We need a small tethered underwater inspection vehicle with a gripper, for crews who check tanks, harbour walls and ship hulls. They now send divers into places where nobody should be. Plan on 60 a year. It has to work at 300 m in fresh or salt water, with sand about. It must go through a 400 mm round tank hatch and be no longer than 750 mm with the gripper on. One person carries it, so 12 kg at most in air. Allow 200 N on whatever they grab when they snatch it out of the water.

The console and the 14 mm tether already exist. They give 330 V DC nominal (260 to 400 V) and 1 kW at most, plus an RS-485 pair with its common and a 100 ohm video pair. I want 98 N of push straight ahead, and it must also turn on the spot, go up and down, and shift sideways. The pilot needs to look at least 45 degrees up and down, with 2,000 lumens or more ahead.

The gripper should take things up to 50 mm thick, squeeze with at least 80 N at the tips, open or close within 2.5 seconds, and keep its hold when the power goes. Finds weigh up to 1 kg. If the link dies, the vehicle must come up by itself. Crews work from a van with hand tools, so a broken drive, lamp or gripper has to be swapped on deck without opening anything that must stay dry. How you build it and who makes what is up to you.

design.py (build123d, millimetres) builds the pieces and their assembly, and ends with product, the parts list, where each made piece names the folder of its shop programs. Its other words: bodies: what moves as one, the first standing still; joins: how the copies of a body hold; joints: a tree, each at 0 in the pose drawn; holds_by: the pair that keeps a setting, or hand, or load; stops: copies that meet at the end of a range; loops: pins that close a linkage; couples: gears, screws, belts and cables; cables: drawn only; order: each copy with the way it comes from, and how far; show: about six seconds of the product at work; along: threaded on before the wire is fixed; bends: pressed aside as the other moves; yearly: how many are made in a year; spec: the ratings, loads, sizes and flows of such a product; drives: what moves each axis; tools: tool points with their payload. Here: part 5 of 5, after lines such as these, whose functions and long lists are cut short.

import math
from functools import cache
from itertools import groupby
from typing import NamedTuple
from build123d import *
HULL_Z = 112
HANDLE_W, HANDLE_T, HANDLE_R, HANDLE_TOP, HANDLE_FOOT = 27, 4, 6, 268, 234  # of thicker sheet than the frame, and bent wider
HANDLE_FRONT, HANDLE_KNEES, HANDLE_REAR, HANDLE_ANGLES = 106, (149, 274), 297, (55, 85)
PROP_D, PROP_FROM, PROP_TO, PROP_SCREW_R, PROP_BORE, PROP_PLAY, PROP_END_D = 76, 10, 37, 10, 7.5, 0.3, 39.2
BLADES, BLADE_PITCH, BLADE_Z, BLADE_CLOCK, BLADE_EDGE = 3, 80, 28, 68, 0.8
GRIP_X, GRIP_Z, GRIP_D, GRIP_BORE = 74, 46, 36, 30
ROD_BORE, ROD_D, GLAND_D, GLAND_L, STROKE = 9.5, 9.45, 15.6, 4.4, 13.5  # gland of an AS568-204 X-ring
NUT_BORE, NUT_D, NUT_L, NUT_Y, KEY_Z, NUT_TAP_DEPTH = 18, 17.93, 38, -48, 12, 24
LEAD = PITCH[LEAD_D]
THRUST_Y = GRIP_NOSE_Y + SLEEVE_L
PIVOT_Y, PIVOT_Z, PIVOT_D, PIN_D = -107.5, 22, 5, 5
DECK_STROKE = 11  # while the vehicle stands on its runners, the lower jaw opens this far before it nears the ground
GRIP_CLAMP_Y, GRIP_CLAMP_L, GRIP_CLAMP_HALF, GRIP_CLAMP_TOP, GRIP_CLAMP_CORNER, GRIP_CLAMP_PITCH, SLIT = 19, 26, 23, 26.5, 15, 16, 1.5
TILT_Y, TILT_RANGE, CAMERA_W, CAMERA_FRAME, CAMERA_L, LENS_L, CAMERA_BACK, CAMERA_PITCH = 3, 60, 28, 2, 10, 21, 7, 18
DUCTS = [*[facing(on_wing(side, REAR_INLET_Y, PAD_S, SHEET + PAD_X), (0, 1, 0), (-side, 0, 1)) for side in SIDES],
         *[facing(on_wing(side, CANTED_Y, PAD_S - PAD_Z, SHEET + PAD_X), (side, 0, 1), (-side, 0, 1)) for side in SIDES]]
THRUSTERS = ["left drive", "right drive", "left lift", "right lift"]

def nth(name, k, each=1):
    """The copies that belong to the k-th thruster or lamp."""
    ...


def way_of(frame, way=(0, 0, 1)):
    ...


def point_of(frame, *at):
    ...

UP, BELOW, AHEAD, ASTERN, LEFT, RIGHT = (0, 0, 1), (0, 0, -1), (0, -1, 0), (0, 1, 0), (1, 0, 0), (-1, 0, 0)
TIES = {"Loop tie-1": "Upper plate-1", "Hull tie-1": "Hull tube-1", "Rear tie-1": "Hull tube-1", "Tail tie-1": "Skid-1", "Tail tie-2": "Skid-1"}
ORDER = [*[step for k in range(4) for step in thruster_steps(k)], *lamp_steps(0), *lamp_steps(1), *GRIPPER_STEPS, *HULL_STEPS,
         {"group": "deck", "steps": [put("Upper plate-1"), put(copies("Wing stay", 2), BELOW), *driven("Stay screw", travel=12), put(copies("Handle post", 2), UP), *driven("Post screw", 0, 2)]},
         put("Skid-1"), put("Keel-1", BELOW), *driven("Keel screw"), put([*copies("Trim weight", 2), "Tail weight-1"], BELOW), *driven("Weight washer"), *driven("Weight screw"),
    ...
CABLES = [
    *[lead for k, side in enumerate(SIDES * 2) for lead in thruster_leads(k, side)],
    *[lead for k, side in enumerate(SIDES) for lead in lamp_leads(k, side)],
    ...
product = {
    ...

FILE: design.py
    # Liquid thread-locker cracks polycarbonate and acrylic: the screws of propellers, collars, pads and dome ring have a dry nylon patch on the thread instead.
    # The other screws in metal are set with thread-locker, and wet stainless steel is bedded on the aluminium in an insulating paste; the earth's and the tray's screws and the anode go in clean and dry. Neither is listed
    "joins": [
        *[[f"{a}-{k}", f"{b}-{k}", how] for k in range(1, 5) for a, b, how in (("Stator", "Motor base", "glue"), ("Magnet ring", "Rotor hub", "glue"), ("Thruster shaft", "Rotor hub", "press"))],
        *[[copy, f"{host}-{k + 1}", "press"] for k in range(4) for part, each, host in (("Bush", 2, "Motor base"), ("Pad insert", 4, "Duct")) for copy in nth(part, k, each)],  # the knurled inserts are melted in
        *[[f"{part}-{k}", f"Lamp body-{k}", "glue"] for part in ("LED", "Reflector", "Lamp driver") for k in (1, 2)],  # with thermal adhesive
        *[[f"Hull clamp-{k}", "Hull tube-1", "clamp"] for k in range(1, 5)],
        ["Servo horn-1", "Servo spline-1", "press"],  # pushed on its splines
        ["Gripper board-1", "Gearmotor-1", "solder"], ["Input board-1", "Converter-1", "solder"], ["Bearing inner ring-1", "Lead screw-1", "press"],
        ["Buffer-1", "Jaw carrier-1", "glue"], ["Buffer-2", "Gripper nose-1", "glue"], ["Leak probe-1", "Heat spreader-1", "glue"], ["Leak probe-2", "Tray-1", "glue"],
        ["Slot liner-1", "Upper jaw-1", "press"], ["Slot liner-2", "Lower jaw-1", "press"], ["Thumbscrew stud-1", "Thumbscrew-1", "glue"], *[[tie, host, "tie"] for tie, host in TIES.items()],
    ],
    "joints": [
        *[{"name": name, "type": "hinge", "on": "frame", "moves": f"{name} rotor", "at": point_of(DUCTS[k], 0, 0, PROP_FROM), "axis": way_of(DUCTS[k])} for k, name in enumerate(THRUSTERS)],
        {"name": "camera tilt", "type": "hinge", "on": "frame", "moves": "camera", "at": [0, TILT_Y, HULL_Z], "axis": RIGHT, "range": [-TILT_RANGE, TILT_RANGE]},
        # With the thumbscrew slack the gripper also slides along its clamp, and its lead allows half a turn each way
        {"name": "gripper roll", "type": "hinge", "on": "frame", "moves": "gripper", "at": [GRIP_X, GRIP_CLAMP_Y, GRIP_Z], "axis": ASTERN, "holds_by": ["Gripper clamp-1", "Gripper tube-1"]},
        {"name": "grip", "type": "slide", "on": "gripper", "moves": "rod", "at": [GRIP_X, NUT_Y, GRIP_Z], "axis": AHEAD, "range": [0, STROKE]},
        {"name": "lead screw", "type": "hinge", "on": "gripper", "moves": "screw", "at": [GRIP_X, THRUST_Y, GRIP_Z], "axis": ASTERN},
        *[{"name": name, "type": "hinge", "on": "gripper", "moves": name, "at": [GRIP_X, PIVOT_Y, GRIP_Z + way * PIVOT_Z], "axis": [-way, 0, 0]} for name, way in (("upper jaw", 1), ("lower jaw", -1))],
    ],
    "stops": [{"joint": "grip", "at": 0, "between": ["Clevis-1", "Jaw carrier-1"]}, {"joint": "grip", "at": STROKE, "between": ["Drive nut-1", "Gripper nose-1"]}],
    "bends": [["Buffer-1", "Clevis-1"], ["Buffer-2", "Drive nut-1"]],
    "loops": [{"between": [name, "rod"], "type": "slot", "at": [GRIP_X, PIVOT_Y, GRIP_Z], "axis": LEFT, "along": UP} for name in ("upper jaw", "lower jaw")],
    "couples": [{"follows": "lead screw", "drive": "grip", "ratio": 360 / LEAD, "between": ["Lead screw-1", "Drive nut-1"]}],  # the motor turns the screw, and the rod follows
    "drives": [
        *[{"joint": name, "by": [f"Stator-{k}", f"Magnet ring-{k}"], "rated": 0.5, "peak": 0.7, "speed": 21600} for k, name in enumerate(THRUSTERS, 1)],
        {"joint": "camera tilt", "by": ["Servo-1", "Servo spline-1"], "rated": 0.1, "peak": 0.25, "speed": 90},
        {"joint": "grip", "by": ["Gearmotor-1", "Gearmotor shaft-1"], "rated": 300, "peak": 810, "speed": 7.2},  # at 3.3 A and 0.73 N m; 110 N at the tips
    ],
    "tools": [{"on": "Jaw carrier-1", "at": [GRIP_X, PIVOT_Y - 40, GRIP_Z], "payload_kg": 1}],
    "cables": CABLES,
    "order": ORDER,
    "show": [
        {"light": True, "move": {"left lift": 720, "right lift": -720, "camera tilt": 40}, "seconds": 1.2},
        {"move": {"left drive": -1080, "right drive": 1080, "left lift": 1080, "right lift": -1080, "camera tilt": -45, "grip": DECK_STROKE}, "seconds": 1.8},
        {"move": {"left drive": -1440, "right drive": 1440, "camera tilt": -25, "grip": 0}, "seconds": 1.6},
        {"move": {"left drive": -360, "right drive": 360, "left lift": 0, "right lift": 0, "camera tilt": 0}, "seconds": 1.4},
    ],
    "spec": {"grams": 10036, "size": [311, None, HANDLE_TOP], "volts": 330, "watts": 1000, "ip": 68,
             "loads": [{"on": "Handle-1", "newtons": 200, "way": UP, "at": [0, sum(HANDLE_KNEES) / 2, HANDLE_TOP]}, *[{"on": f"Duct-{k + 1}", "newtons": 49, "way": way_of(duct, (0, 0, -1)), "at": point_of(duct, 0, 0, BLADE_Z)} for k, duct in list(enumerate(DUCTS))[::2]]]},
}
